Subject: Reading lamp for the living-room range

We need an adjustable floor lamp to stand beside an armchair. Our customers read, sew and do crosswords under it, and they complain that lamps in this class sag, drop when loosened or fall over. We expect to sell 20,000 a year. It is a middle-priced product, so cost counts, but it must not feel flimsy.

The lower edge of the shade should come down to 1.15 m above the floor or less, and rise at least 250 mm from its lowest position. The light should swing at least 240 degrees round the stand without damage to the cord, and tilt from straight down to at least 80 degrees. Aiming is a one-handed job: 5 to 15 N at the shade's rim, and it stays where it is left. The height setting must hold three times the weight it carries. If it has to be tightened, 0.6 N m from the fingers must do. When loosened, nothing may fall.

The foot must fit a 300 mm circle, and the lamp may weigh 8.5 kg at most. In its worst position it must stand on an 8 degree slope.

It is for dry rooms on 120 V, 60 Hz, with an ordinary two-slot household outlet. It takes an E26 bulb, 60 mm across and 108 mm long, up to 60 W, which must not stick out below the shade. We will submit it to UL 153.

We are an ordinary lamp maker with presses, metal spinning, tube work, machining, welding and a paint line. Foundries, die casters, plastic moulders, spring makers, glassworks and electrical suppliers are all within reach.

## Design

**What the hand asks of the base**

Two things can tip this lamp: the slope, and the reader's hand on the shade. The hand turns out to be the harder case. A push at the shade's lip can act more than 1.3 m above the floor, so the friction that holds the shade and the weight that holds the lamp have to be chosen together.

I make the base 290 mm, which the cord's strain relief brings to 296 of the 300 allowed, and the total 8.1 kg. The lamp stands on a felt disc of 282, so it tips about a radius of 141.

**Beside the pole, not inside it**

The obvious way to change the height is a tube telescoping in the pole. The cord spoils it. Lowering the light by 250 mm leaves slack that must fold inside the pole. In a 20 mm bore a cord 3.7 thick can turn back at a centre-line radius of 8 at most, and I want three thicknesses, 11. So the rod runs beside the pole, 43 mm from its axis, and the cord crosses to it in an open loop.

The rod slides in two links 345 apart, bends over the pole's top and carries the shade on the far side. The bores have 0.5 mm play for paint. Over 345 that lets the rod lean 0.08 degrees. Links 100 apart would allow 0.29, and the shade's pivot, 365 above the upper link, would wander 1.8 mm instead of 0.5.

The rod is 649 long: 357 over both links plus 292 of stroke. A stop at its foot meets the lower link going up. Going down, the ring that couples rod and arm lands on the upper link while the bend still clears the pole's ball by nearly 3 mm. The shade's lip passes the ball with 9.5 to spare.

The rod is steel tube, 14 x 1.5. The wall is set by what is cut into it: an M12x1 thread at the foot leaves 1.0, and a 0.8 deep keyway leaves 0.7. A 1 mm wall would have no metal for that thread.

**Holding height, and not dropping**

Rod and head weigh 1.07 kg, 10.5 N. Permanent friction could hold three times that, but 31.5 N at the rod's 7 mm radius is only 0.22 N m. The shade would drift sideways at a touch of 1.3 N. So there is a lock: an M6 thumb screw that presses the rod against the far wall of the lower link. With friction of 0.15 at two contacts it needs 31.5 / 0.3 = 105 N, which takes about 0.2 x 105 x 6 = 126 N mm. The fingers can go well beyond that to stiffen the swing.

Slackened, the rod must still not fall. Opposite the screw, a coil spring compressed 3 mm pushes a polyurethane pad on the rod with about 33 N, or 30 once the rod has moved over by its play. Taking 0.6 at the pad and 0.15 at the wall, that drags with at least 22 N, over twice the moving weight.

Free rotation would wind up the cord. A split ring of glass-filled nylon in the upper link has a key in the rod's keyway. It turns with the rod until its tongue meets a lug, 135 degrees to either side.

**A shade that stays put without lifting the base**

A knuckle with a wing screw needs two hands and leaves the cord outside. I use a friction barrel. A zinc drum with neck and stud in one casting is fixed in the arm, and a zinc housing turns on it, squeezed between two nylon washers. The cord bends inside over a round saddle of radius 11. The ends of the housing's slot stop the neck, giving 91.5 degrees.

The head weighs 0.57 kg with its centre 132 mm from the pivot, so when level it pulls with 0.74 N m. I set the joint to slip at 1.2 to 1.3. Two disc springs in series supply about 450 N: 450 x 0.2 x 6.85 mm x 2 faces = 1.2 N m. They are made to order, 0.62 thick: stock ones of 0.6 would give 400 N, and the hanging shade would slip at 4.7 N, short of the 5 asked. They are pressed 0.68 mm in all, so 0.1 mm of washer wear costs about 50 N, where a rigid stack would go loose. Friction varies, so the cap nut is turned against a torque gauge on each lamp and held by thread locker.

Why not stiffer? At 1.3 N m the hanging shade takes 5.6 N at its lip, 234 below the pivot. With the lip 1.327 m up, that is 7.4 N m on the base. With the rod swung to its stop the centre of mass is about 20 mm out, so the base resists with 80 N x 0.121 m = 9.7 N m. The hardest case is a shade lifted some 20 degrees, as its own weight adds to the push. That takes (1.3 + 0.25) / 0.234 = 6.6 N, square to the shade's axis, and I estimate 8.0 N m on the base, which then resists with 9.4. A 260 mm base of 7.3 kg would lift there at a friction of 1.16 N m, below the joint's setting. This is what calls for the width of 290 and 5.1 kg of ballast.

That ballast is grey iron, sand-cast as an inverted dish: a 7 plate with an 18 wide rim. With a 7.5 plate the lamp and its cord would come to 8.46 kg, and a casting 1% heavy would break the limit of 8.5. A flat steel disc of equal mass would be 10 thick, but would need pockets for the screw head and cord. Concrete would be about 35 thick.

**The pole as a stack**

One long tube with clamps round it would show their screws and bite the paint. Instead the pole is three 22 x 1 steel tubes with tapped steel inserts pressed in their ends. Hollow M10x1 nipples pull inserts, zinc sleeves and links together, and the cord runs up through the lowest one. An M4 set screw locks each link on its nipple. At the bottom a hollow screw draws weight, cover and foot plug into one seat. The decorative collar's rim stays 0.4 clear of the cover, so that it cannot become a second one.

**Making it at 20,000 a year**

Cover, collar and shade are drawn from mild steel sheet, with steps that open toward the mouth. The shade's lip is then rolled outward to a 4 mm bead. That costs one more operation, but the hand aims the lamp by this lip, and a brushed 0.5 mm edge would be too sharp for it. The socket cup is spun, because the rib near its top is wider than the wall below it, and its knob hole is made last. Links, sleeves, drum and housing are zinc die castings with draft and cored walls; all but the sleeves get machined fits. Finial, thumb screw, rod stop, coupling ring and cap nut are turned from bar. Inserts are cold-headed, since each lamp takes five. The arm is bent at a radius of 55, nearly four diameters, then brazed to ring and rod in a jig. Knob, bushing and swing ring are moulded. The visible metal pieces that we make are painted dark grey, with the shade white inside.

I buy the switched holder, bulb, shade ring, nipples, standard washers and screws, disc springs, lock pin, drag pad, grommet, strain relief and the cord with its fused, polarised plug. The cord stays sheathed right into an all-insulated holder, so no metal part needs an earth.

**Order of assembly**

The cord is strung through the loose base parts and lower pole, and hooked out of the middle tube's side hole. Then the base is screwed up and closed with felt. Upper link and swing ring go on the rod; lower link, drag spring and pad go on the upper tube, and the rod is passed through. The links are lined up on a flat jig, locked and tightened, and this section is screwed on the pole. The tilt joint is built and set on the bench. The cord is pushed up the rod and through the joint, which is bonded and pinned in the arm. Holder, knob, shade and bulb follow.

**Check against the brief**

- Shade's edge at 1.15 m or lower: met, 1,035 mm. Rise of 250: met, 292.
- Swing of 240 degrees: met in angle, 270; that it spares the cord isn't shown, and the wear of the cord's loop is to be tested. Tilt of 80: met, 91.5.
- Aiming with one hand at 5 to 15 N: missed in part. Hanging, it takes 5.1 to 5.6 N; raising from level, about 8.5; lowering from level, only about 2. Reaching 5 N there needs 1.91 N m, which puts 10.8 N m on the base when the shade hangs. Even a 300 mm, 8.5 kg lamp would resist with only about 10.6. An aluminium shade 0.8 thick, which the model doesn't have, would bring the 2 N to about 3. From level, would the buyer accept 3 N and the price of that shade? Swinging falls short too: with the thumb screw at 0.6 N m it takes about 4 N at the lip's far side when hanging and, 408 from the rod's axis, about 3 when level. More grip is no cure: 5 N at the hanging lip's far side means 8.1 N at the shade's side, 174 from the rod's axis, and 8.1 N x 1.327 m = 10.7 N m comes too close to what lifts the base: swung 90 degrees, rod and head bring the centre of mass 6 mm toward the tipping edge, which leaves 80 N x 0.135 m = 10.8 N m. Would the buyer accept 3 to 4 N for swinging?
- Stays where left: met by calculation, 1.2 against 0.74 N m.
- Holds three times the weight within 0.6 N m: met, about 0.13. Nothing falls when loosened: met by calculation for rod and head, 22 N against 10.5, but missed for the thumb screw, which can be turned right out and drop. Both friction values are to be tested.
- Foot within 300: met, 290, or 296 over the cord's strain relief. Mass up to 8.5 kg: met as drawn, 8.1, or 8.3 with the cord. The iron must be weighed, as sand castings vary, and may come out at most 4% heavy.
- 8 degree slope: met by calculation. With the rod raised and swung to its stop and the head level, the centre of mass is about 29 mm out and 314 up, so it tips at atan(112/314) = 19.6 degrees.
- Bulb not below the shade: met, its end is 30 above the lip.
- 120 V, two-slot outlet and E26 bulb: met, with a NEMA 1-15P plug and an E26 holder for 125 V and 3 A, where 60 W draws 0.5 A.
- 60 W and UL 153: to be tested. I estimate 85 C at the terminals, on cord rated 105.
- Not flimsy: not shown. The sway of pole and rod under the aiming push has to be worked out, and felt on a sample.
- Cost: not costed; tooling and piece prices at 20,000 a year have to be worked out before release.

Some weak spots remain. The thumb screw bears on paint and will mark it, and nothing keeps it from being unscrewed right out: it needs a loose brass pad under its tip and a catch in the link. The lock pin has a short grip, 1.4 mm in the neck, so the strength of pin and bond against pull and twist must be worked out. The outside cord loop has no clip of its own, and must get one on the pole.

design.py (build123d, millimetres) builds the pieces and their assembly, and ends with product, the parts list, where each made piece names the folder of its shop programs. Its other words: bodies: what moves as one, the first standing still; joins: how the copies of a body hold; joints: a tree, each at 0 in the pose drawn; after: joints that move first; holds_by: the pair that keeps a setting, or hand, or load; flexible: thin and springy; stops: copies that meet at the end of a range; cables: drawn only; order: each copy with the way it comes from, and how far; show: about six seconds of the product at work; comes_out: pulls right out; yearly: how many are made in a year; spec: the ratings, loads, sizes and flows of such a product; turn: leaves its place by turning. Part 1 of 2:

FILE: design.py
import math

from build123d import *


# Lamp threads, M10x1, and the cord's way through them
LAMP_THREAD = 10
FINE_PITCH = 1
LAMP_CLEAR = 10.5
LAMP_TAP_DRILL = LAMP_THREAD - FINE_PITCH
ROOT_DEPTH, UNDERCUT_W = 0.7, 1.5  # relief at the end of a cut thread
CORD_W, CORD_T, CORE_D = 6.5, 3.7, 2.8  # flat sheathed cord NISPT-2 18/2
CORD_BORE, MOUTH = 7.5, 0.4  # bore, and the chamfer that spares the cord
CORD_SIDE = 123  # bearing of the cord's openings in base and pole

# Base
SHEET = 0.8
BASE_D = 290
BASE_TOP = 28
COVER_H = 25.5
COVER_EDGE = 4
RELIEF_HOLE, RELIEF_FLATS = 11.1, 10  # cut-out for a snap-in strain relief
RELIEF_DROP = 16
FELT_D, FELT_T = 282, 2
WEIGHT_D, WEIGHT_PLATE, WEIGHT_RIM = 284, 7, 18
WEIGHT_H = BASE_TOP - SHEET - FELT_T
WEIGHT_PARTING = WEIGHT_H - WEIGHT_PLATE + 2
CHANNEL_W = 20
BROAD_WASHER_T, LOCK_WASHER_T, BASE_SCREW_L = 1.5, 2.2, 25  # under the weight
COLLAR_D, COLLAR_TOP_D, COLLAR_H = 74, 61, 25.6
COLLAR_HOLE, COLLAR_GAP = 20.4, 0.4  # the rim clears the cover, so that the pole has one seat

# Pole
POLE_D, POLE_WALL = 22, 1
SECTION_L, TOP_SECTION_L = 388, 303  # over the inserts' flanges
INSERT_D, INSERT_L, FLANGE_T = 20.05, 20, 1  # knurled and pressed in up to the flange
LEAD_IN, FUNNEL_D, FUNNEL_L = 1.5, 17, 6  # for the tube, and for the cord
POLE_NIPPLE_L, BRACKET_NIPPLE_L = 25, 65
PLUG_FOOT_D, PLUG_SPIGOT_L, PLUG_THREAD_L = 25, 25, 20
PLUG_FOOT_L = COLLAR_GAP + COLLAR_H - SHEET
GROMMET_HOLE, GROMMET_AT = 10, 40
SLEEVE_D, SLEEVE_L, BEAD_D, BEAD_H = 21.5, 15, 25, 2.5
FINIAL_D, FINIAL_H, BALL_D = 20, 40, 26
FINIAL_THREAD_L, FINIAL_HOLE_L = 13.5, 16

# Slide
ROD_D, ROD_WALL, ROD_OFFSET = 14, 1.5, 43
LINK_T, LINK_WALL, LINK_NOSE = 12, 2.5, 20.5
GUIDE_D = 14.5  # play for the paint on the rod
SCREW_D, SCREW_L = 6, 14.5
SCREW_COLLAR_D, SCREW_COLLAR_L = 14, 6
SCREW_HEAD_D, SCREW_HEAD_L = 21.5, 9
SET_SCREW_D, SET_SCREW_L = 4, 5  # locks a link on its nipple
PAD_D, PAD_L, DRAG_HOLE_D = 4.8, 5, 5  # in the lower link, opposite the thumb screw
DRAG_WIRE, DRAG_COILS, DRAG_FREE, DRAG_L = 0.8, 6, 11.5, 8.5  # the pad's spring, 33 N as fitted
DRAG_FLOOR = ROD_D / 2 + PAD_L + DRAG_L
ROD_L, BEND_AT, BEND_R, REACH = 649, 661, 55, 174
ROD_THREAD, ROD_THREAD_L = 12, 15  # M12x1
RISE_LEFT = 9  # from the rod stop up to the lower link
STOP_D, STOP_L = 18.5, 8.5
STOP_SPIGOT_L, STOP_BORE = 13.5, 8
BUSHING_D, BUSHING_SEAT_L, BUSHING_FLANGE_D, BUSHING_FLANGE_T = 10, 6, 13, 1
GROOVE_D, GROOVE_W, BARB = 11, 2, 0.4
RING_D, RING_L = 16, 11
RING_BORE, RING_FLOOR = 14.25, 2  # the arm's socket
SPIGOT_D, SPIGOT_L = 10.75, 16  # of the ring in the rod, and of the neck in the arm

# Swing stop in the upper link: a ring turns with the rod until its tongue meets a lug, so that the cord can't be wound up
KEYWAY_W, KEYWAY_DEPTH, KEYWAY_FROM, KEYWAY_RUN_OUT = 3, 0.8, 338, 10  # toward the pole
SWING_BORE, SWING_D, SWING_H, SWING_SPLIT = 14.3, 17.5, 3.6, 1.5
TONGUE_H, TONGUE_ANGLE, LUG_ANGLE = 3, 45, 45
RECESS_D, LIP_T, SWING_PLAY = 17.9, 2, 0.2
KEEPER_D, KEEPER_T, KEEPER_AT, KEEPER_BOSS_D = 9, 0.8, 12, 6.5  # the washer under the ring
KEEPER_SCREW_D, KEEPER_SCREW_L, KEEPER_THREAD_L, KEEPER_HOLE_L = 3, 6, 6, 6.8
KEEPER_Z = LINK_T / 2 - LIP_T - SWING_PLAY - TONGUE_H - SWING_H
SWING = 180 - (TONGUE_ANGLE + LUG_ANGLE) / 2

# Tilt joint; lengths along the pivot or the arm count from the point where they cross
BARREL_D, BARREL_L, BARREL_BEAD_D, BARREL_BEAD_L = 26, 24, 29, 3
BARREL_BORE, END_WALL = 20.5, 2.5
STEM_D, STEM_L, STEM_THREAD_L = 15.5, 34, 13
FLARE_D, FLARE_AT = 13, 7.9  # where the cord enters the stem
SLOT_W, TILT = 14.6, (0, 91.5)
FRICTION_D, FRICTION_T = 19, 1
DRUM_D, DRUM_HEAD_D, DRUM_HEAD_T = 20.2, 24, 2.5
DRUM_SHOULDER = BARREL_L / 2 - END_WALL - FRICTION_T
DRUM_BACK = -BARREL_L / 2 - 0.5
SADDLE_R, CHANNEL_OPEN = 11, 8.2  # the cord's bend in the drum, and the width of its room
STUD_D, STUD_THREAD, STUD_FLAT, STUD_HOLE, DOG_D = 8, (14.5, 23.5), 3, 8.3, 5.5  # M8x1
KEYED_T, KEYED_HOLE, KEYED_FLAT = 1.5, STUD_D + 0.2, STUD_FLAT + 0.1
# Two disc springs in series; the cap nut is turned on to them until the head slips at 1.2 to 1.3 N m, and held by thread locker
SPRING_H, SPRING_T = 0.73, 0.62  # each as fitted, 1.07 free
SPROD_L = BARREL_L / 2 + FRICTION_T + KEYED_T
CAP_D, CAP_END_D, CAP_STEP, CAP_L = 21.5, 17.5, 7.5, 15
CAP_RECESS_D, CAP_RECESS, CAP_HOLE_L, CAP_THREAD_L = 19.5, 3.4, 14, 12.5
CAP_FLATS, CAP_FLATS_L = 16, 6  # for a spanner
CAP_AT = SPROD_L + 2 * SPRING_H - CAP_RECESS
STUD_CLEAR = 1  # under the cap nut's floor, so that the friction can be set
STUD_END = CAP_AT + CAP_HOLE_L - STUD_CLEAR
NECK_D, NECK_SHANK_D, ARM_END = 16, 14, 29
LOCK_PIN_D, LOCK_PIN_L, LOCK_PIN_AT = 2.5, 3, 36

# Head; depths count down from the end of the stem
CUP_D, CUP_MOUTH_D, CUP_H = 46.5, 53, 73
CUP_T = 1  # its top carries the hand's push on the shade
SOCKET_NIPPLE_L, SOCKET_NIPPLE_IN = 25, 11
KNOB_DEPTH, KNOB_HOLE = 50, 13
KNOB_D, KNOB_T, KNOB_STEM_D, KNOB_L = 14, 3.5, 7.5, 25
SPINDLE_D, SPINDLE_PITCH, SPINDLE_SEAT, SPINDLE_L = 4, 0.7, 13, 8
KNOB_THREAD_L, KNOB_HOLE_L = 9.5, 11
SHADE_T, SHADE_D, SHADE_H, SHADE_ROLL = 0.5, 210, 127, 4  # the last is the rolled lip's thickness
SHADE_STEPS = (81, 14), (88, 34)  # diameter and depth
SHADE_HOLE = 41.5  # for a holder's M40x2.5 skirt
HOLDER_D, HOLDER_BACK, HOLDER_SEAM, HOLDER_CONTACT, HOLDER_END = 38, 31, 38, 62, 88
SKIRT_D, SKIRT_L, SNAP_D, FLUTES, TERMINAL_X = 40, 23, 34, 24, 9
ENTRY_AT, ENTRY_END = CUP_T + LOCK_WASHER_T, 15
E26_D, E26_PITCH = 26.2, 3.63  # Edison screw E26

# Heights in the lamp
POLE_Z = BASE_TOP + COLLAR_GAP + COLLAR_H
SEAM_Z = POLE_Z + SECTION_L
GROMMET_Z = SEAM_Z + FLANGE_T + GROMMET_AT
BRACKET_H = 2 * SLEEVE_L + LINK_T
BRACKET_Z = SEAM_Z + SECTION_L, SEAM_Z + SECTION_L + BRACKET_H + TOP_SECTION_L
LINK_Z = [z + BRACKET_H / 2 for z in BRACKET_Z]
ROD_Z = LINK_Z[0] - LINK_T / 2 - RISE_LEFT
PIVOT_Y, PIVOT_Z = REACH - ROD_OFFSET, ROD_Z + BEND_AT + BEND_R
DROP = ROD_Z + ROD_L - LINK_Z[1] - LINK_T / 2
LOWER_TUBE_L, MIDDLE_TUBE_L, UPPER_TUBE_L = SECTION_L - FLANGE_T, SECTION_L - 2 * FLANGE_T, TOP_SECTION_L - 2 * FLANGE_T

UP = (Align.CENTER, Align.CENTER, Align.MIN)
DOWN = (Align.CENTER, Align.CENTER, Align.MAX)


def section(*corners):
    """Half section of a round piece, through corners (r, z) or (r, z, fillet radius)."""
    with BuildSketch(Plane.XZ) as half:
        with BuildLine():
            Polyline([c[:2] for c in corners], close=True)
        make_face()
        for r, z, radius in (c for c in corners if len(c) == 3):
            fillet(half.vertices().sort_by_distance((r, z, 0))[0], radius)
    return half.sketch


def threaded_end(d, length, tip=0):
    """Corners of a 1 mm pitch thread, from the chamfer at its tip to the relief at its shoulder."""
    r, root, end = d / 2, d / 2 - ROOT_DEPTH, tip + length
    return (root, tip), (r, tip + ROOT_DEPTH), (r, end - UNDERCUT_W), (root, end - UNDERCUT_W), (root, end)


def cover_form():
    r = BASE_D / 2
    return section((0, 0), (r, 0, COVER_EDGE), (r, -COVER_H), (0, -COVER_H))


def collar_form():
    # The faint waist under the top edge is straight, to leave the punch
    top, foot = COLLAR_TOP_D / 2, COLLAR_D / 2
    return section((0, 0), (top, 0, 2.5), (top, -12, 22), (top + 3.3, -18.7, 1.6), (foot, -19.5, 3), (foot, -COLLAR_H), (0, -COLLAR_H))


def cup_form():
    r, mouth = CUP_D / 2, CUP_MOUTH_D / 2
    rib = (r - 0.7, -14, 1.6), (r + 0.7, -15.5, 2.4), (r + 0.7, -20.5, 2.4), (r, -22, 1.6)
    return section((0, 0), (r - 0.7, 0, 12.5), *rib, (r, -63, 6), (mouth, -68, 4), (mouth, -CUP_H), (0, -CUP_H))


def shade_form():
    (upper, step), (lower, neck) = [(d / 2, -depth) for d, depth in SHADE_STEPS]
    r = SHADE_D / 2
    steps = (upper, 0, 2.5), (upper, step + 0.5, 1.5), (lower, step - 1, 2.1), (lower, neck, 4)
    return section((0, 0), *steps, (r, -59.5, 94), (r, SHADE_ROLL / 2 - SHADE_H), (0, SHADE_ROLL / 2 - SHADE_H))


def shade_roll():
    """Section of the shade's lip, rolled outward until its edge comes back to the wall."""
    r = SHADE_ROLL / 2
    with BuildSketch(Plane.XZ) as roll:
        with Locations((SHADE_D / 2 - SHADE_T + r, r - SHADE_H)):
            Circle(r)
            Circle(r - SHADE_T, mode=Mode.SUBTRACT)
            Polygon((0, 0), (-SHADE_ROLL, SHADE_ROLL), (-SHADE_ROLL, 0), align=None, mode=Mode.SUBTRACT)
    return roll.sketch


def shell(form, thickness):
    """A round sheet piece with this outside, open below."""
    with BuildPart() as piece:
        revolve(form, Axis.Z)
        offset(amount=-thickness, openings=piece.faces().sort_by(Axis.Z)[0])
    return piece.part


def make_base_cover():
    with BuildPart() as cover:
        add(shell(cover_form(), SHEET))
        Hole(LAMP_CLEAR / 2)
        with BuildSketch(Plane.YZ), Locations((0, -RELIEF_DROP)):
            Circle(RELIEF_HOLE / 2)
            Rectangle(RELIEF_HOLE, RELIEF_FLATS, mode=Mode.INTERSECT)
        extrude(amount=BASE_D, mode=Mode.SUBTRACT)
    return cover.part


def make_weight():
    r, under = WEIGHT_D / 2, WEIGHT_H - WEIGHT_PLATE
    with BuildPart() as weight:
        revolve(section((0, WEIGHT_H), (r - 0.2, WEIGHT_H, 3), (r, WEIGHT_PARTING), (r - 0.6, 0), (r - WEIGHT_RIM, 0), (r - WEIGHT_RIM - 1, under, 4), (0, under)), Axis.Z)
        with BuildSketch(Plane.YZ) as channel:
            Trapezoid(CHANNEL_W + 2, under - 0.5, 86, align=(Align.CENTER, Align.MIN))
            fillet(channel.vertices().group_by(Axis.Y)[-1], 3)
        extrude(amount=r, mode=Mode.SUBTRACT)
        Hole(LAMP_CLEAR / 2)
    return weight.part


def make_felt_pad():
    """It closes the base, under the cord."""
    with BuildPart() as felt:
        Cylinder(FELT_D / 2, FELT_T, align=UP)
    return felt.part


def make_base_collar():
    with BuildPart() as collar:
        add(shell(collar_form(), SHEET))
        Hole(COLLAR_HOLE / 2)
    return collar.part


def pole_tube(length):
    with BuildPart() as tube:
        Cylinder(POLE_D / 2, length, align=UP)
        Hole(POLE_D / 2 - POLE_WALL)
    return tube.part


def make_lower_tube():
    return pole_tube(LOWER_TUBE_L)


def make_middle_tube():
    with BuildPart() as tube:
        add(pole_tube(MIDDLE_TUBE_L))
        with Locations(Plane.YZ.shift_origin((0, 0, GROMMET_AT))):
            Cylinder(GROMMET_HOLE / 2, POLE_D, align=UP, mode=Mode.SUBTRACT)
    return tube.part


def make_upper_tube():
    return pole_tube(UPPER_TUBE_L)


def insert_outside():
    r, flange = INSERT_D / 2, POLE_D / 2
    return (flange, 0), (flange, FLANGE_T), (r, FLANGE_T), (r, INSERT_L - LEAD_IN), (r - 0.5, INSERT_L)


def make_tube_insert():
    """The flange stands on z = 0; the funnel leads the cord into the nipple."""
    with BuildPart() as insert:
        revolve(section((0, 0), *insert_outside(), (FUNNEL_D / 2, INSERT_L), (LAMP_TAP_DRILL / 2, INSERT_L - FUNNEL_L), (0, INSERT_L - FUNNEL_L)), Axis.Z)
        Hole(LAMP_THREAD / 2)
    return insert.part


def make_foot_plug():
    """Its foot stands on cover and weight; the tube is pressed on the knurled spigot and nips the collar on the shoulder."""
    foot, r, top = PLUG_FOOT_D / 2, INSERT_D / 2, PLUG_FOOT_L + PLUG_SPIGOT_L
    with BuildPart() as plug:
        revolve(section((0, 0), (foot - 0.5, 0), (foot, 0.5), (foot, PLUG_FOOT_L), (r, PLUG_FOOT_L), (r, top - LEAD_IN), (r - 0.5, top), (0, top)), Axis.Z)
        with Locations((0, 0, top)):
            CounterSinkHole(LAMP_TAP_DRILL / 2, LAMP_TAP_DRILL / 2 + MOUTH, counter_sink_angle=90)
        Cylinder(LAMP_THREAD / 2, PLUG_THREAD_L, align=UP, mode=Mode.SUBTRACT)
    return plug.part


def make_sleeve():
    """The bead's end stands on z = 0; the inside is cored from the link's side."""
    r, bead, hole = SLEEVE_D / 2, BEAD_D / 2, LAMP_CLEAR / 2 - 0.1
    outside = (bead, 0, 1.2), (bead, BEAD_H, 1.2), (r + 0.1, BEAD_H, 0.4), (r - 0.1, SLEEVE_L)
    with BuildPart() as sleeve:
        revolve(section((hole, 0), *outside, (r - 2.3, SLEEVE_L), (r - 2.7, BEAD_H, 0.8), (hole, BEAD_H)), Axis.Z)
    return sleeve.part


def drilled_thread(d, pitch, thread, depth, point):
    """Corners of a tapped blind hole from z = 0, from the drill's point to its mouth."""
    core = (d - pitch) / 2
    return (0, depth + core / math.tan(math.radians(point / 2))), (core, depth), (core, thread), (d / 2, thread), (d / 2, 0)


def wedge(angle):
    """A sector about +y."""
    side = POLE_D * math.tan(math.radians(angle / 2))
    return Polygon((0, 0), (side, POLE_D), (-side, POLE_D), align=None, mode=Mode.PRIVATE)


def link_body(pocket_l, slots=()):
    """The pole's axis is z, the nose points to -y."""
    length, under = ROD_OFFSET + LINK_NOSE + POLE_D / 2, Plane.XY.offset(-LINK_T / 2)
    with BuildPart() as link:
        with BuildSketch(), Locations((0, (POLE_D - length) / 2)):
            SlotOverall(length, POLE_D, rotation=90)
        extrude(amount=LINK_T / 2, both=True, taper=1)
        fillet(link.faces().filter_by(Axis.Z).edges(), 0.8)
        with BuildSketch(under) as pockets:
            Rectangle(POLE_D - 2 * LINK_WALL, pocket_l, align=(Align.CENTER, Align.MAX))
            Circle(SLEEVE_D / 2 - 1, mode=Mode.SUBTRACT)  # the sleeve's seat
            fillet(pockets.vertices(), 1.5)
            for y, slot_l in slots:
                with Locations((0, y)), GridLocations(13.4, 0, 2, 1):
                    SlotOverall(slot_l, 3.2, rotation=90)
        extrude(amount=LINK_T - LINK_WALL, taper=2, mode=Mode.SUBTRACT)
        fillet(link.faces().filter_by(Axis.Z).group_by(Axis.Z)[1].edges(), 0.6)
    return link.part


def lower_link_body():
    return link_body(19, [(-ROD_OFFSET - 11, 6.5), (-ROD_OFFSET + 15, 13)])


def upper_link_body():
    """The swing ring's recess opens downward; the lug hangs from its lip on the nose's side."""
    under, lip = -LINK_T / 2, LINK_T / 2 - LIP_T
    with BuildPart() as recess:
        with Locations((0, 0, under)):
            Cone(RECESS_D / 2 + 0.3, RECESS_D / 2, lip - under, align=UP)
        fillet(recess.edges().sort_by(Axis.Z)[-1], 0.3)
        with Locations((0, -KEEPER_AT, under)):
            Cone(KEEPER_D / 2 + 0.5, KEEPER_D / 2 + 0.3, KEEPER_Z - under, align=UP)
        with BuildSketch(Plane.XY.offset(lip)):
            add(wedge(LUG_ANGLE), rotation=180)
        extrude(amount=-TONGUE_H, mode=Mode.SUBTRACT)
        with BuildSketch(Plane.XY.offset(under)) as nose_pocket:
            with Locations((0, POLE_D / 2 - LINK_NOSE)):
                Circle(POLE_D / 2 - LINK_WALL)
            Circle(RECESS_D / 2 + 2, mode=Mode.SUBTRACT)
            with Locations((0, -KEEPER_AT)):
                Circle(KEEPER_BOSS_D / 2, mode=Mode.SUBTRACT)
            fillet(nose_pocket.vertices(), 1)
        extrude(amount=LINK_T - LINK_WALL, taper=2)
    with BuildPart() as link:
        add(link_body(ROD_OFFSET - 12))
        with Locations((0, -ROD_OFFSET)):
            add(recess.part, mode=Mode.SUBTRACT)
    return link.part


def bored_link(body):
    """Holes for nipple and rod, and the set screw's thread in the back."""
    with BuildPart() as link:
        add(body)
        Hole(LAMP_CLEAR / 2)
        with Locations((0, -ROD_OFFSET)):
            Hole(GUIDE_D / 2)
        with Locations(Plane.XZ):
            Cylinder(SET_SCREW_D / 2, POLE_D, align=DOWN, mode=Mode.SUBTRACT)
    return link.part


def make_lower_link():
    """The thumb screw's tap drill goes on across the guide, and makes the hole for the drag pad and its spring."""
    r = DRAG_HOLE_D / 2
    with BuildPart() as link:
        add(bored_link(lower_link_body()))
        with Locations(Plane.XZ.offset(ROD_OFFSET)):
            Cylinder(SCREW_D / 2, LINK_NOSE, align=UP, mode=Mode.SUBTRACT)
            add(revolve(section((0, 0), (r, 0), (r, -DRAG_FLOOR), (0, -DRAG_FLOOR - 0.6 * r)), Axis.Z, mode=Mode.PRIVATE), mode=Mode.SUBTRACT)
    return link.part


def make_upper_link():
    hole = section((0, 0), *drilled_thread(KEEPER_SCREW_D, 0.5, KEEPER_THREAD_L, KEEPER_HOLE_L, 118))
    with BuildPart() as link:
        add(bored_link(upper_link_body()))
        with Locations((0, -ROD_OFFSET - KEEPER_AT, KEEPER_Z)):
            add(revolve(hole, Axis.Z, mode=Mode.PRIVATE), mode=Mode.SUBTRACT)
    return link.part


def make_swing_ring():
    """Split, so that it springs over the rod until its key drops into the keyway; the key lies along the tongue, at +y."""
    with BuildPart() as ring:
        with BuildSketch() as band:
            Circle(SWING_D / 2)
            Circle(SWING_BORE / 2, mode=Mode.SUBTRACT)
            Rectangle(SWING_SPLIT, SWING_D, align=(Align.CENTER, Align.MAX), mode=Mode.SUBTRACT)
        extrude(amount=SWING_H / 2, both=True)
        with BuildSketch():
            add(band.sketch)
            add(wedge(TONGUE_ANGLE), mode=Mode.INTERSECT)
            with Locations((0, ROD_D / 2 - KEYWAY_DEPTH + 0.1)):
                Rectangle(KEYWAY_W - 0.3, 2 * KEYWAY_DEPTH, align=(Align.CENTER, Align.MIN))
        extrude(amount=SWING_H / 2 + TONGUE_H, both=True)
    return ring.part


def make_drag_spring():
    """It presses the pad on the rod, which then drags with about 25 N: the slackened rod (11 N) doesn't fall."""
    return make_washer(PAD_D - 2 * DRAG_WIRE, PAD_D, DRAG_L)

def make_finial():
    r, centre = FINIAL_D / 2, FINIAL_H - BALL_D / 2
    with BuildPart() as finial:
        revolve(section((0, 0), (r, 0), (r, 12), (r + 1.6, 13.6, 1), (r - 0.4, 15.6), (r - 0.4, centre), (0, centre)), Axis.Z)
        with Locations((0, 0, centre)):
            Sphere(BALL_D / 2)
        revolve(section((0, 0), *drilled_thread(LAMP_THREAD, FINE_PITCH, FINIAL_THREAD_L, FINIAL_HOLE_L, 140)), Axis.Z, mode=Mode.SUBTRACT)
    return finial.part


def make_thumb_screw():
    """The tip is on z = 0."""
    collar, head, under = SCREW_COLLAR_D / 2, SCREW_HEAD_D / 2, SCREW_L + SCREW_COLLAR_L
    top = under + SCREW_HEAD_L
    knob = (collar, under), (head - 1.5, under), (head, under + 1.5), (head, top - 1.5), (head - 1.5, top)
    with BuildPart() as screw:
        revolve(section((0, 0), *threaded_end(SCREW_D, SCREW_L), (collar, SCREW_L), *knob, (0, top)), Axis.Z)
    return screw.part

def make_rod():
    """The keyway is open at the top."""
    with BuildPart() as rod:
        Cylinder(ROD_D / 2, ROD_L, align=UP)
        Hole(ROD_D / 2 - ROD_WALL)
        Cylinder(ROD_THREAD / 2, ROD_THREAD_L, align=UP, mode=Mode.SUBTRACT)
        with BuildSketch(Plane.YZ), Locations((ROD_D / 2 - KEYWAY_DEPTH + KEYWAY_RUN_OUT, (KEYWAY_FROM + ROD_L) / 2)):
            SlotCenterToCenter(ROD_L - KEYWAY_FROM, 2 * KEYWAY_RUN_OUT, rotation=90)
        extrude(amount=KEYWAY_W / 2, both=True, mode=Mode.SUBTRACT)
    return rod.part


def make_arm():
    """Heights count from the rod's foot."""
    top = BEND_AT + BEND_R
    with BuildPart() as arm:
        with BuildLine(Plane.YZ):
            FilletPolyline((0, ROD_L + RING_FLOOR), (0, top), (REACH - ARM_END, top), radius=BEND_R)
        with BuildSketch(Plane.XY.offset(ROD_L + RING_FLOOR)):
            Circle(ROD_D / 2)
            Circle(ROD_D / 2 - ROD_WALL, mode=Mode.SUBTRACT)
        sweep()
        with Locations((0, REACH - LOCK_PIN_AT, top)):
            Cylinder(LOCK_PIN_D / 2, ROD_D, align=UP, mode=Mode.SUBTRACT)
    return arm.part


def make_stop_ring():
    """It couples rod and arm; its shoulder, on z = 0, lands on the upper link before the arm can strike the ball."""
    r, socket, spigot, bore = RING_D / 2, RING_BORE / 2, SPIGOT_D / 2, STOP_BORE / 2
    outside = (spigot - 0.4, -SPIGOT_L), (spigot, 0.4 - SPIGOT_L), (spigot, 0), (r - 0.15, 0), (r, RING_L - 2), (r, RING_L, 0.4)
    inside = (socket, RING_L), (socket, RING_FLOOR), (bore + MOUTH, RING_FLOOR), (bore, RING_FLOOR - MOUTH), (bore, MOUTH - SPIGOT_L), (bore + MOUTH, -SPIGOT_L)
    with BuildPart() as ring:
        revolve(section(*outside, *inside), Axis.Z)
    return ring.part


def make_rod_stop():
    """The threaded end is on z = 0."""
    r, bore, seat, end = STOP_D / 2, STOP_BORE / 2, BUSHING_D / 2, STOP_SPIGOT_L + STOP_L
    groove, floor = GROOVE_D / 2, end - BUSHING_SEAT_L
    inside = (seat, end), (seat, floor + GROOVE_W), (groove, floor + GROOVE_W), (groove, floor), (bore, floor), (bore, MOUTH), (bore + MOUTH, 0)
    with BuildPart() as stop:
        revolve(section(*threaded_end(ROD_THREAD, STOP_SPIGOT_L), (r, STOP_SPIGOT_L, 1), (r, end, 1), *inside), Axis.Z)
    return stop.part


def make_cord_bushing():
    """Its barb snaps into the rod stop's groove; the flange stands on z = 0."""
    r, bore, flange = BUSHING_D / 2 - 0.05, CORD_BORE / 2, BUSHING_FLANGE_D / 2
    catch, tip = GROOVE_W - BUSHING_SEAT_L - 0.2, 0.3 - BUSHING_SEAT_L
    shank = (r, 0), (r, catch), (BUSHING_D / 2 + BARB, catch - 0.1), (r - 0.3, tip), (bore, tip)
    with BuildPart() as bushing:
        revolve(section(*shank, (bore, BUSHING_FLANGE_T, 1), (flange, BUSHING_FLANGE_T, 0.5), (flange, 0)), Axis.Z)
    return bushing.part


def drum_blank():
    """Head, drum and stud; the head's faces lean for draft."""
    r, head, stud, dog, back = DRUM_D / 2, DRUM_HEAD_D / 2, STUD_D / 2, DOG_D / 2, DRUM_BACK - DRUM_HEAD_T
    body = (head, back + 0.4, 1.2), (head, DRUM_BACK - 0.1), (r, DRUM_BACK), (r, DRUM_SHOULDER), (stud, DRUM_SHOULDER)
    tip = (stud, STUD_THREAD[1] - ROOT_DEPTH), (dog, STUD_THREAD[1] + 0.5), (dog, STUD_END - 0.3), (dog - 0.3, STUD_END)
    with BuildPart() as drum:
        revolve(section((0, back), *body, *tip, (0, STUD_END)), Axis.Z)
    return drum.part


def drum_form(blank):
    """A blank with the neck toward -y, and the stud's flats for the keyed washer."""
    shank, r, spigot, end = NECK_SHANK_D / 2, NECK_D / 2, SPIGOT_D / 2, ARM_END + SPIGOT_L
    neck = section((0, 0), (shank, 0), (shank, BARREL_D / 2 + 1), (r, BARREL_D / 2 + 4, 8), (r, ARM_END - 0.1, 1.5), (spigot, ARM_END), (spigot, end - 0.5), (spigot - 0.5, end), (0, end))
    with BuildPart() as form:
        add(blank)
        add(revolve(neck, Axis.Z, mode=Mode.PRIVATE), rotation=(90, 0, 0))
        with Locations((0, 0, DRUM_SHOULDER + FRICTION_T)), GridLocations(2 * STUD_FLAT + STUD_D, 0, 2, 1):
            Box(STUD_D, DRUM_D, STUD_END, align=UP, mode=Mode.SUBTRACT)
    return form.part


def drum_hollows():
    """Both open toward +y: the cord's room, in which it bends over a round saddle toward +x, and a pocket that thins the journal."""
    with BuildPart() as saddle:
        Cylinder(SADDLE_R, DRUM_D)
        Torus(SADDLE_R, CORD_BORE / 2, mode=Mode.SUBTRACT)
    with BuildPart() as hollows:
        with BuildSketch(Plane.XZ.offset(SADDLE_R)), Locations((SADDLE_R / 2, 0)):
            SlotCenterToCenter(SADDLE_R, CHANNEL_OPEN)
        extrude(amount=-3 * SADDLE_R, taper=-1.3)
        with Locations((SADDLE_R, -SADDLE_R)):
            add(saddle.part, mode=Mode.SUBTRACT)
        with BuildSketch(Plane.XZ.offset(5)), Locations((0, DRUM_BACK + 4)):
            SlotOverall(10, 2.5)
        pocket = extrude(amount=-2 * SADDLE_R - 5, taper=-1.5)
        fillet(pocket.edges().group_by(Axis.Y)[0], 0.6)
    return hollows.part


def make_pivot_drum():
    """Drum, stud and neck in one. The pivot's axis is z, and the lock pin enters the neck from -x."""
    with BuildPart() as drum:
        add(drum_form(drum_blank()))
        add(drum_hollows(), mode=Mode.SUBTRACT)
        with Locations(Plane.XZ.offset(ARM_END + SPIGOT_L)):
            CounterSinkHole(CORD_BORE / 2, CORD_BORE / 2 + MOUTH, ARM_END + SPIGOT_L - SADDLE_R, counter_sink_angle=90)
        with Locations(Plane.YZ.shift_origin((0, -LOCK_PIN_AT, 0))):
            Cylinder(LOCK_PIN_D / 2, NECK_D, align=DOWN, mode=Mode.SUBTRACT)
    return drum.part


def barrel_form():
    """The tilt housing's outside: the barrel lies along x, the stem points down."""
    half, r, bead = BARREL_L / 2, BARREL_D / 2, BARREL_BEAD_D / 2
    end = [(r, half - BARREL_BEAD_L, 0.5), (bead, half - BARREL_BEAD_L + 0.5, 1.2), (bead, half, 1)]
    with BuildPart() as form:
        add(revolve(section((0, half), (0, -half), *[(c[0], -c[1], c[2]) for c in end[::-1]], *end), Axis.Z, mode=Mode.PRIVATE), rotation=(0, -90, 0))
        Cone(STEM_D / 2, STEM_D / 2 - 0.8, STEM_L, align=DOWN, rotation=(0, 0, 90))
        fillet(form.edges(Select.NEW), 1.2)
    return form.part


def neck_slot():
    """The room that the neck sweeps in the barrel; the slot's ends are the tilt stops."""
    with BuildPart() as slot:
        with BuildSketch(Plane.XZ), Locations((0, BARREL_D / 2 + 0.45)):
            SlotCenterToCenter(BARREL_D, SLOT_W, rotation=90)
        extrude(amount=BARREL_D, taper=-1)
        Cylinder(SLOT_W / 2, BARREL_D, align=UP)
    return slot.part


def neck_gate():
    """On top the slot runs out through the open end, where the drum goes in with its neck upright."""
    half = SLOT_W / 2
    with BuildPart() as gate:
        with BuildSketch():
            Polygon((0, half), (-2 * BARREL_L, half + 1.2), (-2 * BARREL_L, -half - 1.2), (0, -half), align=None)
        extrude(amount=BARREL_D)
    return gate.part


def make_tilt_housing():
    with BuildPart() as housing:
        add(barrel_form())
        add([neck_slot(), neck_gate()], mode=Mode.SUBTRACT)
        with Locations(Plane.YZ.offset(BARREL_L / 2 - END_WALL)):
            Cylinder(BARREL_BORE / 2, BARREL_L, align=DOWN, mode=Mode.SUBTRACT)
            Hole(STUD_HOLE / 2)
        with Locations((0, 0, -STEM_L)):
            Cylinder(LAMP_TAP_DRILL / 2, STEM_L, align=UP, mode=Mode.SUBTRACT)
            Cylinder(LAMP_THREAD / 2, STEM_THREAD_L, align=UP, mode=Mode.SUBTRACT)
        with Locations((0, 0, -FLARE_AT)):
            Cone(0, FLARE_D / 2, FLARE_D / 2, align=DOWN, mode=Mode.SUBTRACT)
    return housing.part


def make_keyed_washer():
    """Its flats ride on the stud's, so that tilting can't turn the cap nut."""
    with BuildPart() as washer:
        with BuildSketch():
            Circle(FRICTION_D / 2)
            Circle(KEYED_HOLE / 2, mode=Mode.SUBTRACT)
            with GridLocations(2 * KEYED_FLAT + 2, 0, 2, 1):
                Rectangle(2, KEYED_HOLE)
        extrude(amount=KEYED_T)
    return washer.part


def cap_blank():
    """Its skirt stands on z = 0 and hides the springs."""
    r, end, recess, core = CAP_D / 2, CAP_END_D / 2, CAP_RECESS_D / 2, (STUD_D - FINE_PITCH) / 2
    outside = (r, 0, 0.5), (r, CAP_STEP, 2), (end, CAP_STEP + 1), (end, CAP_L, 2.5), (0, CAP_L)
    inside = (0, CAP_HOLE_L), (core, CAP_HOLE_L), (core, CAP_THREAD_L), (STUD_D / 2, CAP_THREAD_L), (STUD_D / 2, CAP_RECESS), (recess, CAP_RECESS), (recess, 0)
    with BuildPart() as cap:
        revolve(section(*outside, *inside), Axis.Z)
    return cap.part


def make_cap_nut():
    with BuildPart() as cap:
        add(cap_blank())
        with Locations((0, 0, CAP_L - CAP_FLATS_L)), GridLocations(CAP_FLATS + CAP_D, 0, 2, 1):
            Box(CAP_D, CAP_D, CAP_L, align=UP, mode=Mode.SUBTRACT)
    return cap.part


def make_socket_cup():
    with BuildPart() as cup:
        add(shell(cup_form(), CUP_T))
        Hole(LAMP_CLEAR / 2)
        with Locations(Plane.XZ.shift_origin((0, 0, -KNOB_DEPTH))):
            Cylinder(KNOB_HOLE / 2, CUP_D, align=UP, mode=Mode.SUBTRACT)
    return cup.part


def make_shade():
    with BuildPart() as shade:
        add(shell(shade_form(), SHADE_T))
        Hole(SHADE_HOLE / 2)
        revolve(shade_roll(), Axis.Z)
    return shade.part


def knob_form():
    r, stem, under = KNOB_D / 2, KNOB_STEM_D / 2, KNOB_L - KNOB_T
    core = (SPINDLE_D - SPINDLE_PITCH) / 2
    hole = (0, under + 0.5), (core - 0.2, under + 0.5, 0.6), (core, 0)
    return section((stem - 0.2, 0), (stem, under, 1), (r, under), (r - 0.1, KNOB_L, 1), (0, KNOB_L), *hole)


def make_switch_knob():
    """It screws on the spindle in the way that the switch turns."""
    with BuildPart() as knob:
        revolve(knob_form(), Axis.Z)
        revolve(section((0, 0), *drilled_thread(SPINDLE_D, SPINDLE_PITCH, KNOB_THREAD_L, KNOB_HOLE_L, 118)), Axis.Z, mode=Mode.SUBTRACT)
    return knob.part


# Bought parts


def make_washer(bore, outside, thickness):
    with BuildPart() as washer:
        Cylinder(outside / 2, thickness, align=UP)
        Hole(bore / 2)
    return washer.part


def make_nipple(length):
    with BuildPart() as nipple:
        add(make_washer(CORD_BORE, LAMP_THREAD, length))
        fillet(nipple.edges().filter_by(GeomType.CIRCLE).group_by(SortBy.RADIUS)[0], MOUTH)
    return nipple.part


def make_base_screw():
    """Its head bears on z = 0, and the cord enters over a trumpet mouth."""
    bore = CORD_BORE / 2
    with BuildPart() as screw:
        with BuildSketch():
            RegularPolygon(7, 6, major_radius=False)
        extrude(amount=-4)
        Cylinder(LAMP_THREAD / 2, BASE_SCREW_L, align=UP)
        Hole(bore)
        fillet(screw.edges().filter_by(GeomType.CIRCLE).sort_by(Axis.Z)[0], 2.5)
    return screw.part


def make_lock_washer(bore, outside, thickness):
    """Pressed flat."""
    with BuildPart() as washer:
        add(make_washer(bore, outside, thickness))
        with Locations((outside / 2, 0, thickness / 2)):
            Box(outside, 0.5, outside, rotation=(30, 0, 0), mode=Mode.SUBTRACT)
    return washer.part


def make_keeper_screw():
    r = KEEPER_SCREW_D / 2
    with BuildPart() as screw:
        revolve(section((0, -KEEPER_SCREW_L), (r, -KEEPER_SCREW_L), (r, 0), (2.8, 0), (2.8, 2.4, 1.4), (0, 2.4)), Axis.Z)
        with Locations((0, 0, 2.4)), PolarLocations(0, 2, angular_range=180):
            Box(3, 0.7, 1.5, align=DOWN, mode=Mode.SUBTRACT)
    return screw.part


def make_disc_spring():
    """As the cap nut holds it, at three quarters of its travel."""
    with BuildPart() as spring:
        revolve(section((8, 0), (8, SPRING_T), (4.1, SPRING_H), (4.1, SPRING_H - SPRING_T)), Axis.Z)
    return spring.part


def make_lock_pin():
    # Its grooves, which make it tight in the drilled holes, are left off
    with BuildPart() as pin:
        revolve(section((0, -LOCK_PIN_L), (LOCK_PIN_D / 2, -LOCK_PIN_L), (LOCK_PIN_D / 2, 0), (2.3, 0), (2.3, 1.7, 1.5), (0, 1.7)), Axis.Z)
    return pin.part


def make_set_screw():
    with BuildPart() as screw:
        Cylinder(SET_SCREW_D / 2, SET_SCREW_L, align=DOWN)
        with BuildSketch():
            RegularPolygon(1, 6, major_radius=False)
        extrude(amount=-2, mode=Mode.SUBTRACT)
    return screw.part


def make_drag_pad():
    with BuildPart() as pad:
        Cylinder(PAD_D / 2, PAD_L, align=UP)
    return pad.part


def make_grommet():
    """Bent to the pole's wall, along x."""
    with BuildPart() as grommet:
        Cylinder(POLE_D / 2 + 2, 14)
        Hole(POLE_D / 2 - POLE_WALL - 2)
        with Locations(Plane.YZ):
            Cylinder(7, POLE_D, align=UP, mode=Mode.INTERSECT)
            Hole(3.5)
        add(make_middle_tube().moved(Pos(0, 0, -GROMMET_AT)), mode=Mode.SUBTRACT)
    return grommet.part


def make_strain_relief():
    """The head seats on z = 0."""
    r = RELIEF_HOLE / 2
    with BuildPart() as relief:
        revolve(section((0, 0), (r - 0.1, 0), (r - 0.1, -1.1), (r + 0.5, -1.1), (r - 0.9, -9), (0, -9)), Axis.Z)
        Box(20, RELIEF_FLATS - 0.2, 20, mode=Mode.INTERSECT)
        with BuildSketch():
            Circle(r + 1.5)
            Rectangle(16, RELIEF_FLATS + 2.4, mode=Mode.INTERSECT)
        extrude(amount=6)
        with BuildSketch():
            SlotOverall(CORD_W, CORD_T)
        extrude(amount=10, both=True, mode=Mode.SUBTRACT)
    return relief.part


def snap_spigot(play):
    """The holder's back: its bead snaps into the cap without turning, at any of the flutes, which take the bulb's torque."""
    r, bead = SNAP_D / 2 - play, HOLDER_BACK + 2.5
    with BuildPart() as spigot:
        revolve(section((0, HOLDER_BACK), (r, HOLDER_BACK), (r + 0.45, bead), (r, bead), (r, HOLDER_SEAM), (0, HOLDER_SEAM)), Axis.Z)
        with Locations((0, 0, HOLDER_SEAM)), PolarLocations(r, FLUTES):
            Cylinder(0.8, 3, align=DOWN)
    return spigot.part


def make_holder():
    """z counts down from the stem's end; the bulb screws in from +z, and the spindle points to -y."""
    r, skirt, shell_r, floor = HOLDER_D / 2, SKIRT_D / 2, E26_D / 2 + 0.5, HOLDER_CONTACT - 1.5
    outside = (r, HOLDER_SEAM), (r, HOLDER_END - SKIRT_L), (skirt, HOLDER_END - SKIRT_L), (skirt, HOLDER_END)
    mouth = (17, HOLDER_END), (17, HOLDER_END - 6), (shell_r, HOLDER_END - 6), (shell_r, floor), (0, floor)
    with BuildPart() as holder:
        revolve(section((0, HOLDER_SEAM), *outside, *mouth), Axis.Z)
        add(snap_spigot(0.05))
        with Locations(Plane.XZ.offset(SPINDLE_SEAT - 2).shift_origin((0, 2 - SPINDLE_SEAT, KNOB_DEPTH))):
            Cylinder(4.5, 12, align=UP, mode=Mode.SUBTRACT)
            Cylinder(3, 6, align=DOWN, mode=Mode.SUBTRACT)
    return holder.part


def make_holder_cap():
    """Its floor covers the nipple's end, and takes the pull of the knot in the cord."""
    r, room, bore, floor = HOLDER_D / 2, SNAP_D / 2, CORD_BORE / 2, ENTRY_END + 2
    inside = (room, HOLDER_SEAM), (room, floor, 4), (bore, floor, 0.8), (bore, ENTRY_END), (7, ENTRY_END), (7, ENTRY_AT + 4)
    with BuildPart() as cap:
        revolve(section((10, ENTRY_AT + 4), (10, ENTRY_END), (r, ENTRY_END, 6), (r, HOLDER_SEAM), *inside), Axis.Z)
        add(snap_spigot(0), mode=Mode.SUBTRACT)
    return cap.part


def make_holder_entry():
    """The cap's metal entry is the nut that clamps the cup against the stem."""
    r = LAMP_THREAD / 2
    with BuildPart() as entry:
        revolve(section((r, ENTRY_AT), (9, ENTRY_AT), (9, ENTRY_AT + 4), (7, ENTRY_AT + 4), (7, ENTRY_END), (r, ENTRY_END)), Axis.Z)
    return entry.part


def make_holder_contacts():
    """Screw shell, centre contact and the two terminals."""
    with BuildPart() as contacts:
        with Locations((0, 0, HOLDER_CONTACT + 2.5)):
            add(make_washer(E26_D, E26_D + 1, 17.5))
        with Locations((0, 0, HOLDER_CONTACT)):
            Cylinder(3.5, 1.5, align=DOWN)
        with Locations((-TERMINAL_X, 0, HOLDER_BACK), (TERMINAL_X, 0, HOLDER_BACK)):
            Cylinder(3, 3, align=DOWN)
    return contacts.part


def make_switch_spindle():
    with BuildPart() as spindle:
        Cylinder(2.95, 8, align=DOWN)
        Cylinder(SPINDLE_D / 2, SPINDLE_L, align=UP)
    return spindle.part


def make_shade_ring():
    r = SKIRT_D / 2
    with BuildPart() as ring:
        revolve(section((r, 0), (28.5, 0), (28.5, 3, 1), (r + 2.5, 3), (r + 2.5, 9), (r, 9)), Axis.Z)
        with PolarLocations(r + 2.5, 16):
            Cylinder(0.9, 9, align=UP)
    return ring.part


def make_bulb_cap():
    r = E26_D / 2
    with BuildPart() as cap:
        revolve(section((0, 0), (4, 0), (10.5, 4), (r, 6), (r, 23), (0, 23)), Axis.Z)
    return cap.part


def make_bulb_globe():
    with BuildPart() as globe:
        revolve(section((0, 23), (14.5, 23), (14.5, 38, 40), (25.4, 62), (0, 62)), Axis.Z)
        with Locations((0, 0, 78)):
            Sphere(30)
    return globe.part


def make_plug():
    with BuildPart() as plug:
        for z, wide, deep in (0, 23, 14), (5, 23, 14), (20, 14, 9), (35, 10, 6):
            with BuildSketch(Plane.XY.offset(z)):
                RectangleRounded(wide, deep, 0.3 * deep)
        loft(ruled=True)
    return plug.part


def make_plug_blades():
    """NEMA 1-15P, polarised: the wide blade is neutral."""
    with BuildPart() as blades:
        for x, wide in (-6.35, 7.94), (6.35, 6.35):
            with Locations((x, 0)):
                Box(1.52, wide, 16.7, align=DOWN)
    return blades.part


# Places
FLIP, BACKWARD = Rot(180, 0, 0), Rot(90, 0, 0)  # z down, z toward -y
REAR = Rot(0, 0, CORD_SIDE)
UNDER_WEIGHT = Pos(0, 0, BASE_TOP - SHEET - WEIGHT_PLATE) * FLIP
ROD = Pos(0, -ROD_OFFSET, ROD_Z)
PIVOT = Pos(0, PIVOT_Y, PIVOT_Z)
AXLE = PIVOT * Rot(0, 90, 0)
CUP = PIVOT * Pos(0, 0, -STEM_L)
HOLDER = CUP * Rot(0, 180, 0)
SPINDLE = CUP * Pos(0, -SPINDLE_SEAT, -KNOB_DEPTH) * BACKWARD
PLUG = REAR * Pos(BASE_D / 2 + 52, 30, 7) * BACKWARD
CLAMP = Pos(0, -ROD_OFFSET - ROD_D / 2, LINK_Z[0]) * BACKWARD
DRAG = Pos(0, DRAG_FLOOR - ROD_OFFSET, LINK_Z[0]) * BACKWARD
SWING_SEAT = Pos(0, -ROD_OFFSET, LINK_Z[1] + KEEPER_Z)
KEEPER = SWING_SEAT * Pos(0, -KEEPER_AT) * FLIP
INSERTS = Pos(0, 0, SEAM_Z) * FLIP, Pos(0, 0, SEAM_Z), Pos(0, 0, BRACKET_Z[0]) * FLIP, Pos(0, 0, BRACKET_Z[0] + BRACKET_H), Pos(0, 0, BRACKET_Z[1]) * FLIP

if __name__ == "__main__":
    insert, sleeve, set_screw, disc_spring = make_tube_insert(), make_sleeve(), make_set_screw(), make_disc_spring()
    lock_washer, long_nipple = make_lock_washer(10.2, 18.1, LOCK_WASHER_T), make_nipple(BRACKET_NIPPLE_L)
    friction_washer = make_washer(8.4, FRICTION_D, FRICTION_T)
    assembly = Compound(children=[
        REAR * Pos(0, 0, FELT_T) * make_weight(),  # Weight-1
        make_felt_pad(),  # Felt pad-1
        REAR * Pos(0, 0, BASE_TOP) * make_base_cover(),  # Base cover-1
        Pos(0, 0, POLE_Z) * make_base_collar(),  # Base collar-1
        Pos(0, 0, BASE_TOP) * make_foot_plug(),  # Foot plug-1

        Pos(0, 0, POLE_Z) * make_lower_tube(),  # Lower tube-1
        REAR * Pos(0, 0, SEAM_Z + FLANGE_T) * make_middle_tube(),  # Middle tube-1
        Pos(0, 0, BRACKET_Z[0] + BRACKET_H + FLANGE_T) * make_upper_tube(),  # Upper tube-1
        *[place * insert for place in INSERTS],  # Tube insert
        UNDER_WEIGHT * make_washer(LAMP_CLEAR, 40, BROAD_WASHER_T),  # Broad washer-1
        UNDER_WEIGHT * Pos(0, 0, BROAD_WASHER_T) * lock_washer,  # Lock washer-1
        UNDER_WEIGHT * Pos(0, 0, BROAD_WASHER_T + LOCK_WASHER_T) * FLIP * make_base_screw(),  # Base screw-1
        Pos(0, 0, SEAM_Z - POLE_NIPPLE_L / 2) * make_nipple(POLE_NIPPLE_L),  # Pole nipple-1
        *[Pos(0, 0, z - BRACKET_NIPPLE_L / 2) * long_nipple for z in LINK_Z],  # Bracket nipple
        *[Pos(0, 0, z) * side * Pos(0, 0, -BRACKET_H / 2) * sleeve for z in LINK_Z for side in (Pos(), FLIP)],  # Sleeve
        Pos(0, 0, LINK_Z[0]) * make_lower_link(),  # Lower link-1
        Pos(0, 0, LINK_Z[1]) * make_upper_link(),  # Upper link-1
        *[Pos(0, LAMP_THREAD / 2 + SET_SCREW_L, z) * BACKWARD * FLIP * set_screw for z in LINK_Z],  # Set screw
        Pos(0, 0, BRACKET_Z[1] + BRACKET_H) * make_finial(),  # Finial-1
        CLAMP * make_thumb_screw(),  # Thumb screw-1
        DRAG * make_drag_spring(),  # Drag spring-1
        DRAG * Pos(0, 0, DRAG_L) * make_drag_pad(),  # Drag pad-1
        SWING_SEAT * Pos(0, 0, SWING_H / 2) * make_swing_ring(),  # Swing ring-1
        KEEPER * make_washer(KEEPER_SCREW_D + 0.2, KEEPER_D, KEEPER_T),  # Keeper washer-1
        KEEPER * Pos(0, 0, KEEPER_T) * make_keeper_screw(),  # Keeper screw-1
        ROD * make_rod(),  # Rod-1
        ROD * Pos(0, 0, ROD_L) * make_stop_ring(),  # Stop ring-1
        ROD * make_arm(),  # Arm-1
        ROD * Pos(0, 0, STOP_SPIGOT_L) * FLIP * make_rod_stop(),  # Rod stop-1
        ROD * Pos(0, 0, -STOP_L) * FLIP * make_cord_bushing(),  # Cord bushing-1
        PIVOT * Pos(0, -LOCK_PIN_AT, ROD_D / 2) * make_lock_pin(),  # Lock pin-1
        AXLE * make_pivot_drum(),  # Pivot drum-1
        *[AXLE * Pos(0, 0, z) * friction_washer for z in (DRUM_SHOULDER, BARREL_L / 2)],  # Friction washer
        AXLE * Pos(0, 0, SPROD_L - KEYED_T) * make_keyed_washer(),  # Keyed washer-1
        *[AXLE * Pos(0, 0, SPROD_L + SPRING_H) * side * Pos(0, 0, -SPRING_H) * disc_spring for side in (Pos(), FLIP)],  # Disc spring
        AXLE * Pos(0, 0, CAP_AT) * make_cap_nut(),  # Cap nut-1
        PIVOT * make_tilt_housing(),  # Tilt housing-1
        CUP * make_socket_cup(),  # Socket cup-1
        CUP * FLIP * Pos(0, 0, -SOCKET_NIPPLE_IN) * make_nipple(SOCKET_NIPPLE_L),  # Socket nipple-1
        CUP * FLIP * Pos(0, 0, CUP_T) * lock_washer,  # Lock washer-2
        HOLDER * make_holder_cap(),  # Holder cap-1
        HOLDER * make_holder(),  # Lamp holder-1
        HOLDER * make_holder_entry(),  # Holder entry-1
        HOLDER * make_holder_contacts(),  # Holder contacts-1
        SPINDLE * make_switch_spindle(),  # Switch spindle-1
        SPINDLE * make_switch_knob(),  # Switch knob-1
        CUP * Pos(0, 0, -CUP_H) * make_shade(),  # Shade-1
        CUP * FLIP * Pos(0, 0, CUP_H + SHADE_T) * make_shade_ring(),  # Shade ring-1
        HOLDER * Pos(0, 0, HOLDER_CONTACT) * make_bulb_cap(),  # Bulb cap-1
        HOLDER * Pos(0, 0, HOLDER_CONTACT) * make_bulb_globe(),  # Bulb globe-1
        REAR * Pos(0, 0, GROMMET_Z) * make_grommet(),  # Grommet-1
        REAR * Pos(BASE_D / 2, 0, BASE_TOP - RELIEF_DROP) * Plane.YZ.location * make_strain_relief(),  # Strain relief-1
        PLUG * make_plug(),  # Plug-1
        PLUG * make_plug_blades(),  # Plug blades-1
    ])


def thread(male, d, z0, z1, pitch=FINE_PITCH):
    return {"male": male, "d": d, "pitch": pitch, "from": [0, 0, z0], "to": [0, 0, z1]}


def thread_between(d, pitch, start, end):
    return {"male": False, "d": d, "pitch": pitch, "from": start, "to": end}


def made(folder, material, finish, *threads):
    return {"folder": folder, "material": material, "finish": finish} | ({"threads": list(threads)} if threads else {})


def bought(name, material, finish, grams, *threads):
    return {"bought": name, "material": material, "finish": finish, "grams": grams} | ({"threads": list(threads)} if threads else {})


def nipple(length):
    return bought(f"threaded lamp tube M10x1 x {length}, zinc plated steel", "zinc steel", "zinc steel", round(0.19 * length, 1), thread(True, LAMP_THREAD, 0, length))


def on(body, place, point, way=None):
    """A point of the cord on a body, and its direction there, both given in a place's coordinates."""
    at = (place * Pos(point)).position
    return [body, list(at), list((place * Pos(point) * Pos(way)).position - at)]


GREY = "#4a4950 paint"
DC01, S235, C10C, FREE_CUTTING = "steel DC01", "mild steel S235", "cold-heading steel C10C", "free-cutting steel 11SMnPb30"
HOLDER_NAME = "lamp holder E26 with rotary switch, all-insulated, snap-on cap with metal M10x1 entry, 125 V, 3 A"
BULB_NAME = "LED bulb, pear shape 60 x 108, E26 cap, 120 V, 9 W"
PLUG_NAME = "mains plug NEMA 1-15P, polarised, with a 3 A fuse in the live pole, 4 m double-insulated flat cord NISPT-2 18/2, rated 105 C"
X, Y, Z = Vector(1, 0, 0), Vector(0, 1, 0), Vector(0, 0, 1)
SPLIT = (0, 0, ENTRY_END + 4)  # where the sheath ends and the cores are knotted, in the holder's cap
SET_SCREW_THREAD = thread_between(SET_SCREW_D, 0.7, [0, POLE_D / 2, 0], [0, LAMP_CLEAR / 2, 0])

product = {
    "name": "Adjustable floor lamp",
    "yearly": 20000,
    "pieces": {
        "Weight": made("weight", "cast iron", "black paint"),
        "Felt pad": made("felt_pad", "felt", "black felt"),
        "Base cover": made("base_cover", DC01, GREY),
        "Base collar": made("base_collar", DC01, GREY),
        "Foot plug": made("foot_plug", FREE_CUTTING, "blackened steel", thread(False, LAMP_THREAD, 0, PLUG_THREAD_L)),
        "Lower tube": made("lower_tube", S235, GREY),
        "Middle tube": made("middle_tube", S235, GREY),
        "Upper tube": made("upper_tube", S235, GREY),
        "Tube insert": made("tube_insert", C10C, GREY, thread(False, LAMP_THREAD, 0, INSERT_L - FUNNEL_L)),
        "Sleeve": made("sleeve", "zinc", GREY),
        "Lower link": made("lower_link", "zinc", GREY, SET_SCREW_THREAD, thread_between(SCREW_D, 1, [0, -ROD_OFFSET - LINK_NOSE, 0], [0, -ROD_OFFSET - GUIDE_D / 2, 0])),
        "Upper link": made("upper_link", "zinc", GREY, SET_SCREW_THREAD, thread_between(KEEPER_SCREW_D, 0.5, *([0, -ROD_OFFSET - KEEPER_AT, KEEPER_Z + z] for z in (0, KEEPER_THREAD_L)))),
        "Swing ring": made("swing_ring", "PA6-GF30", "black plastic") | {"flexible": True},
        "Drag spring": made("drag_spring", "spring steel", "blackened steel"),
        "Finial": made("finial", FREE_CUTTING, GREY, thread(False, LAMP_THREAD, 0, FINIAL_THREAD_L)),
        "Thumb screw": made("thumb_screw", FREE_CUTTING, GREY, thread(True, SCREW_D, 0, SCREW_L - UNDERCUT_W)),
        "Rod": made("rod", S235, GREY, thread(False, ROD_THREAD, 0, ROD_THREAD_L)),
        "Stop ring": made("stop_ring", S235, GREY),
        "Arm": made("arm", S235, GREY),
        "Rod stop": made("rod_stop", FREE_CUTTING, GREY, thread(True, ROD_THREAD, 0, STOP_SPIGOT_L - UNDERCUT_W)),
        "Cord bushing": made("cord_bushing", "TPE", "black rubber"),
        "Pivot drum": made("pivot_drum", "zinc", GREY, thread(True, STUD_D, *STUD_THREAD)),
        "Keyed washer": made("keyed_washer", DC01, "zinc steel"),
        "Cap nut": made("cap_nut", FREE_CUTTING, GREY, thread(False, STUD_D, CAP_RECESS, CAP_THREAD_L)),
        "Tilt housing": made("tilt_housing", "zinc", GREY, thread(False, LAMP_THREAD, -STEM_L, STEM_THREAD_L - STEM_L)),
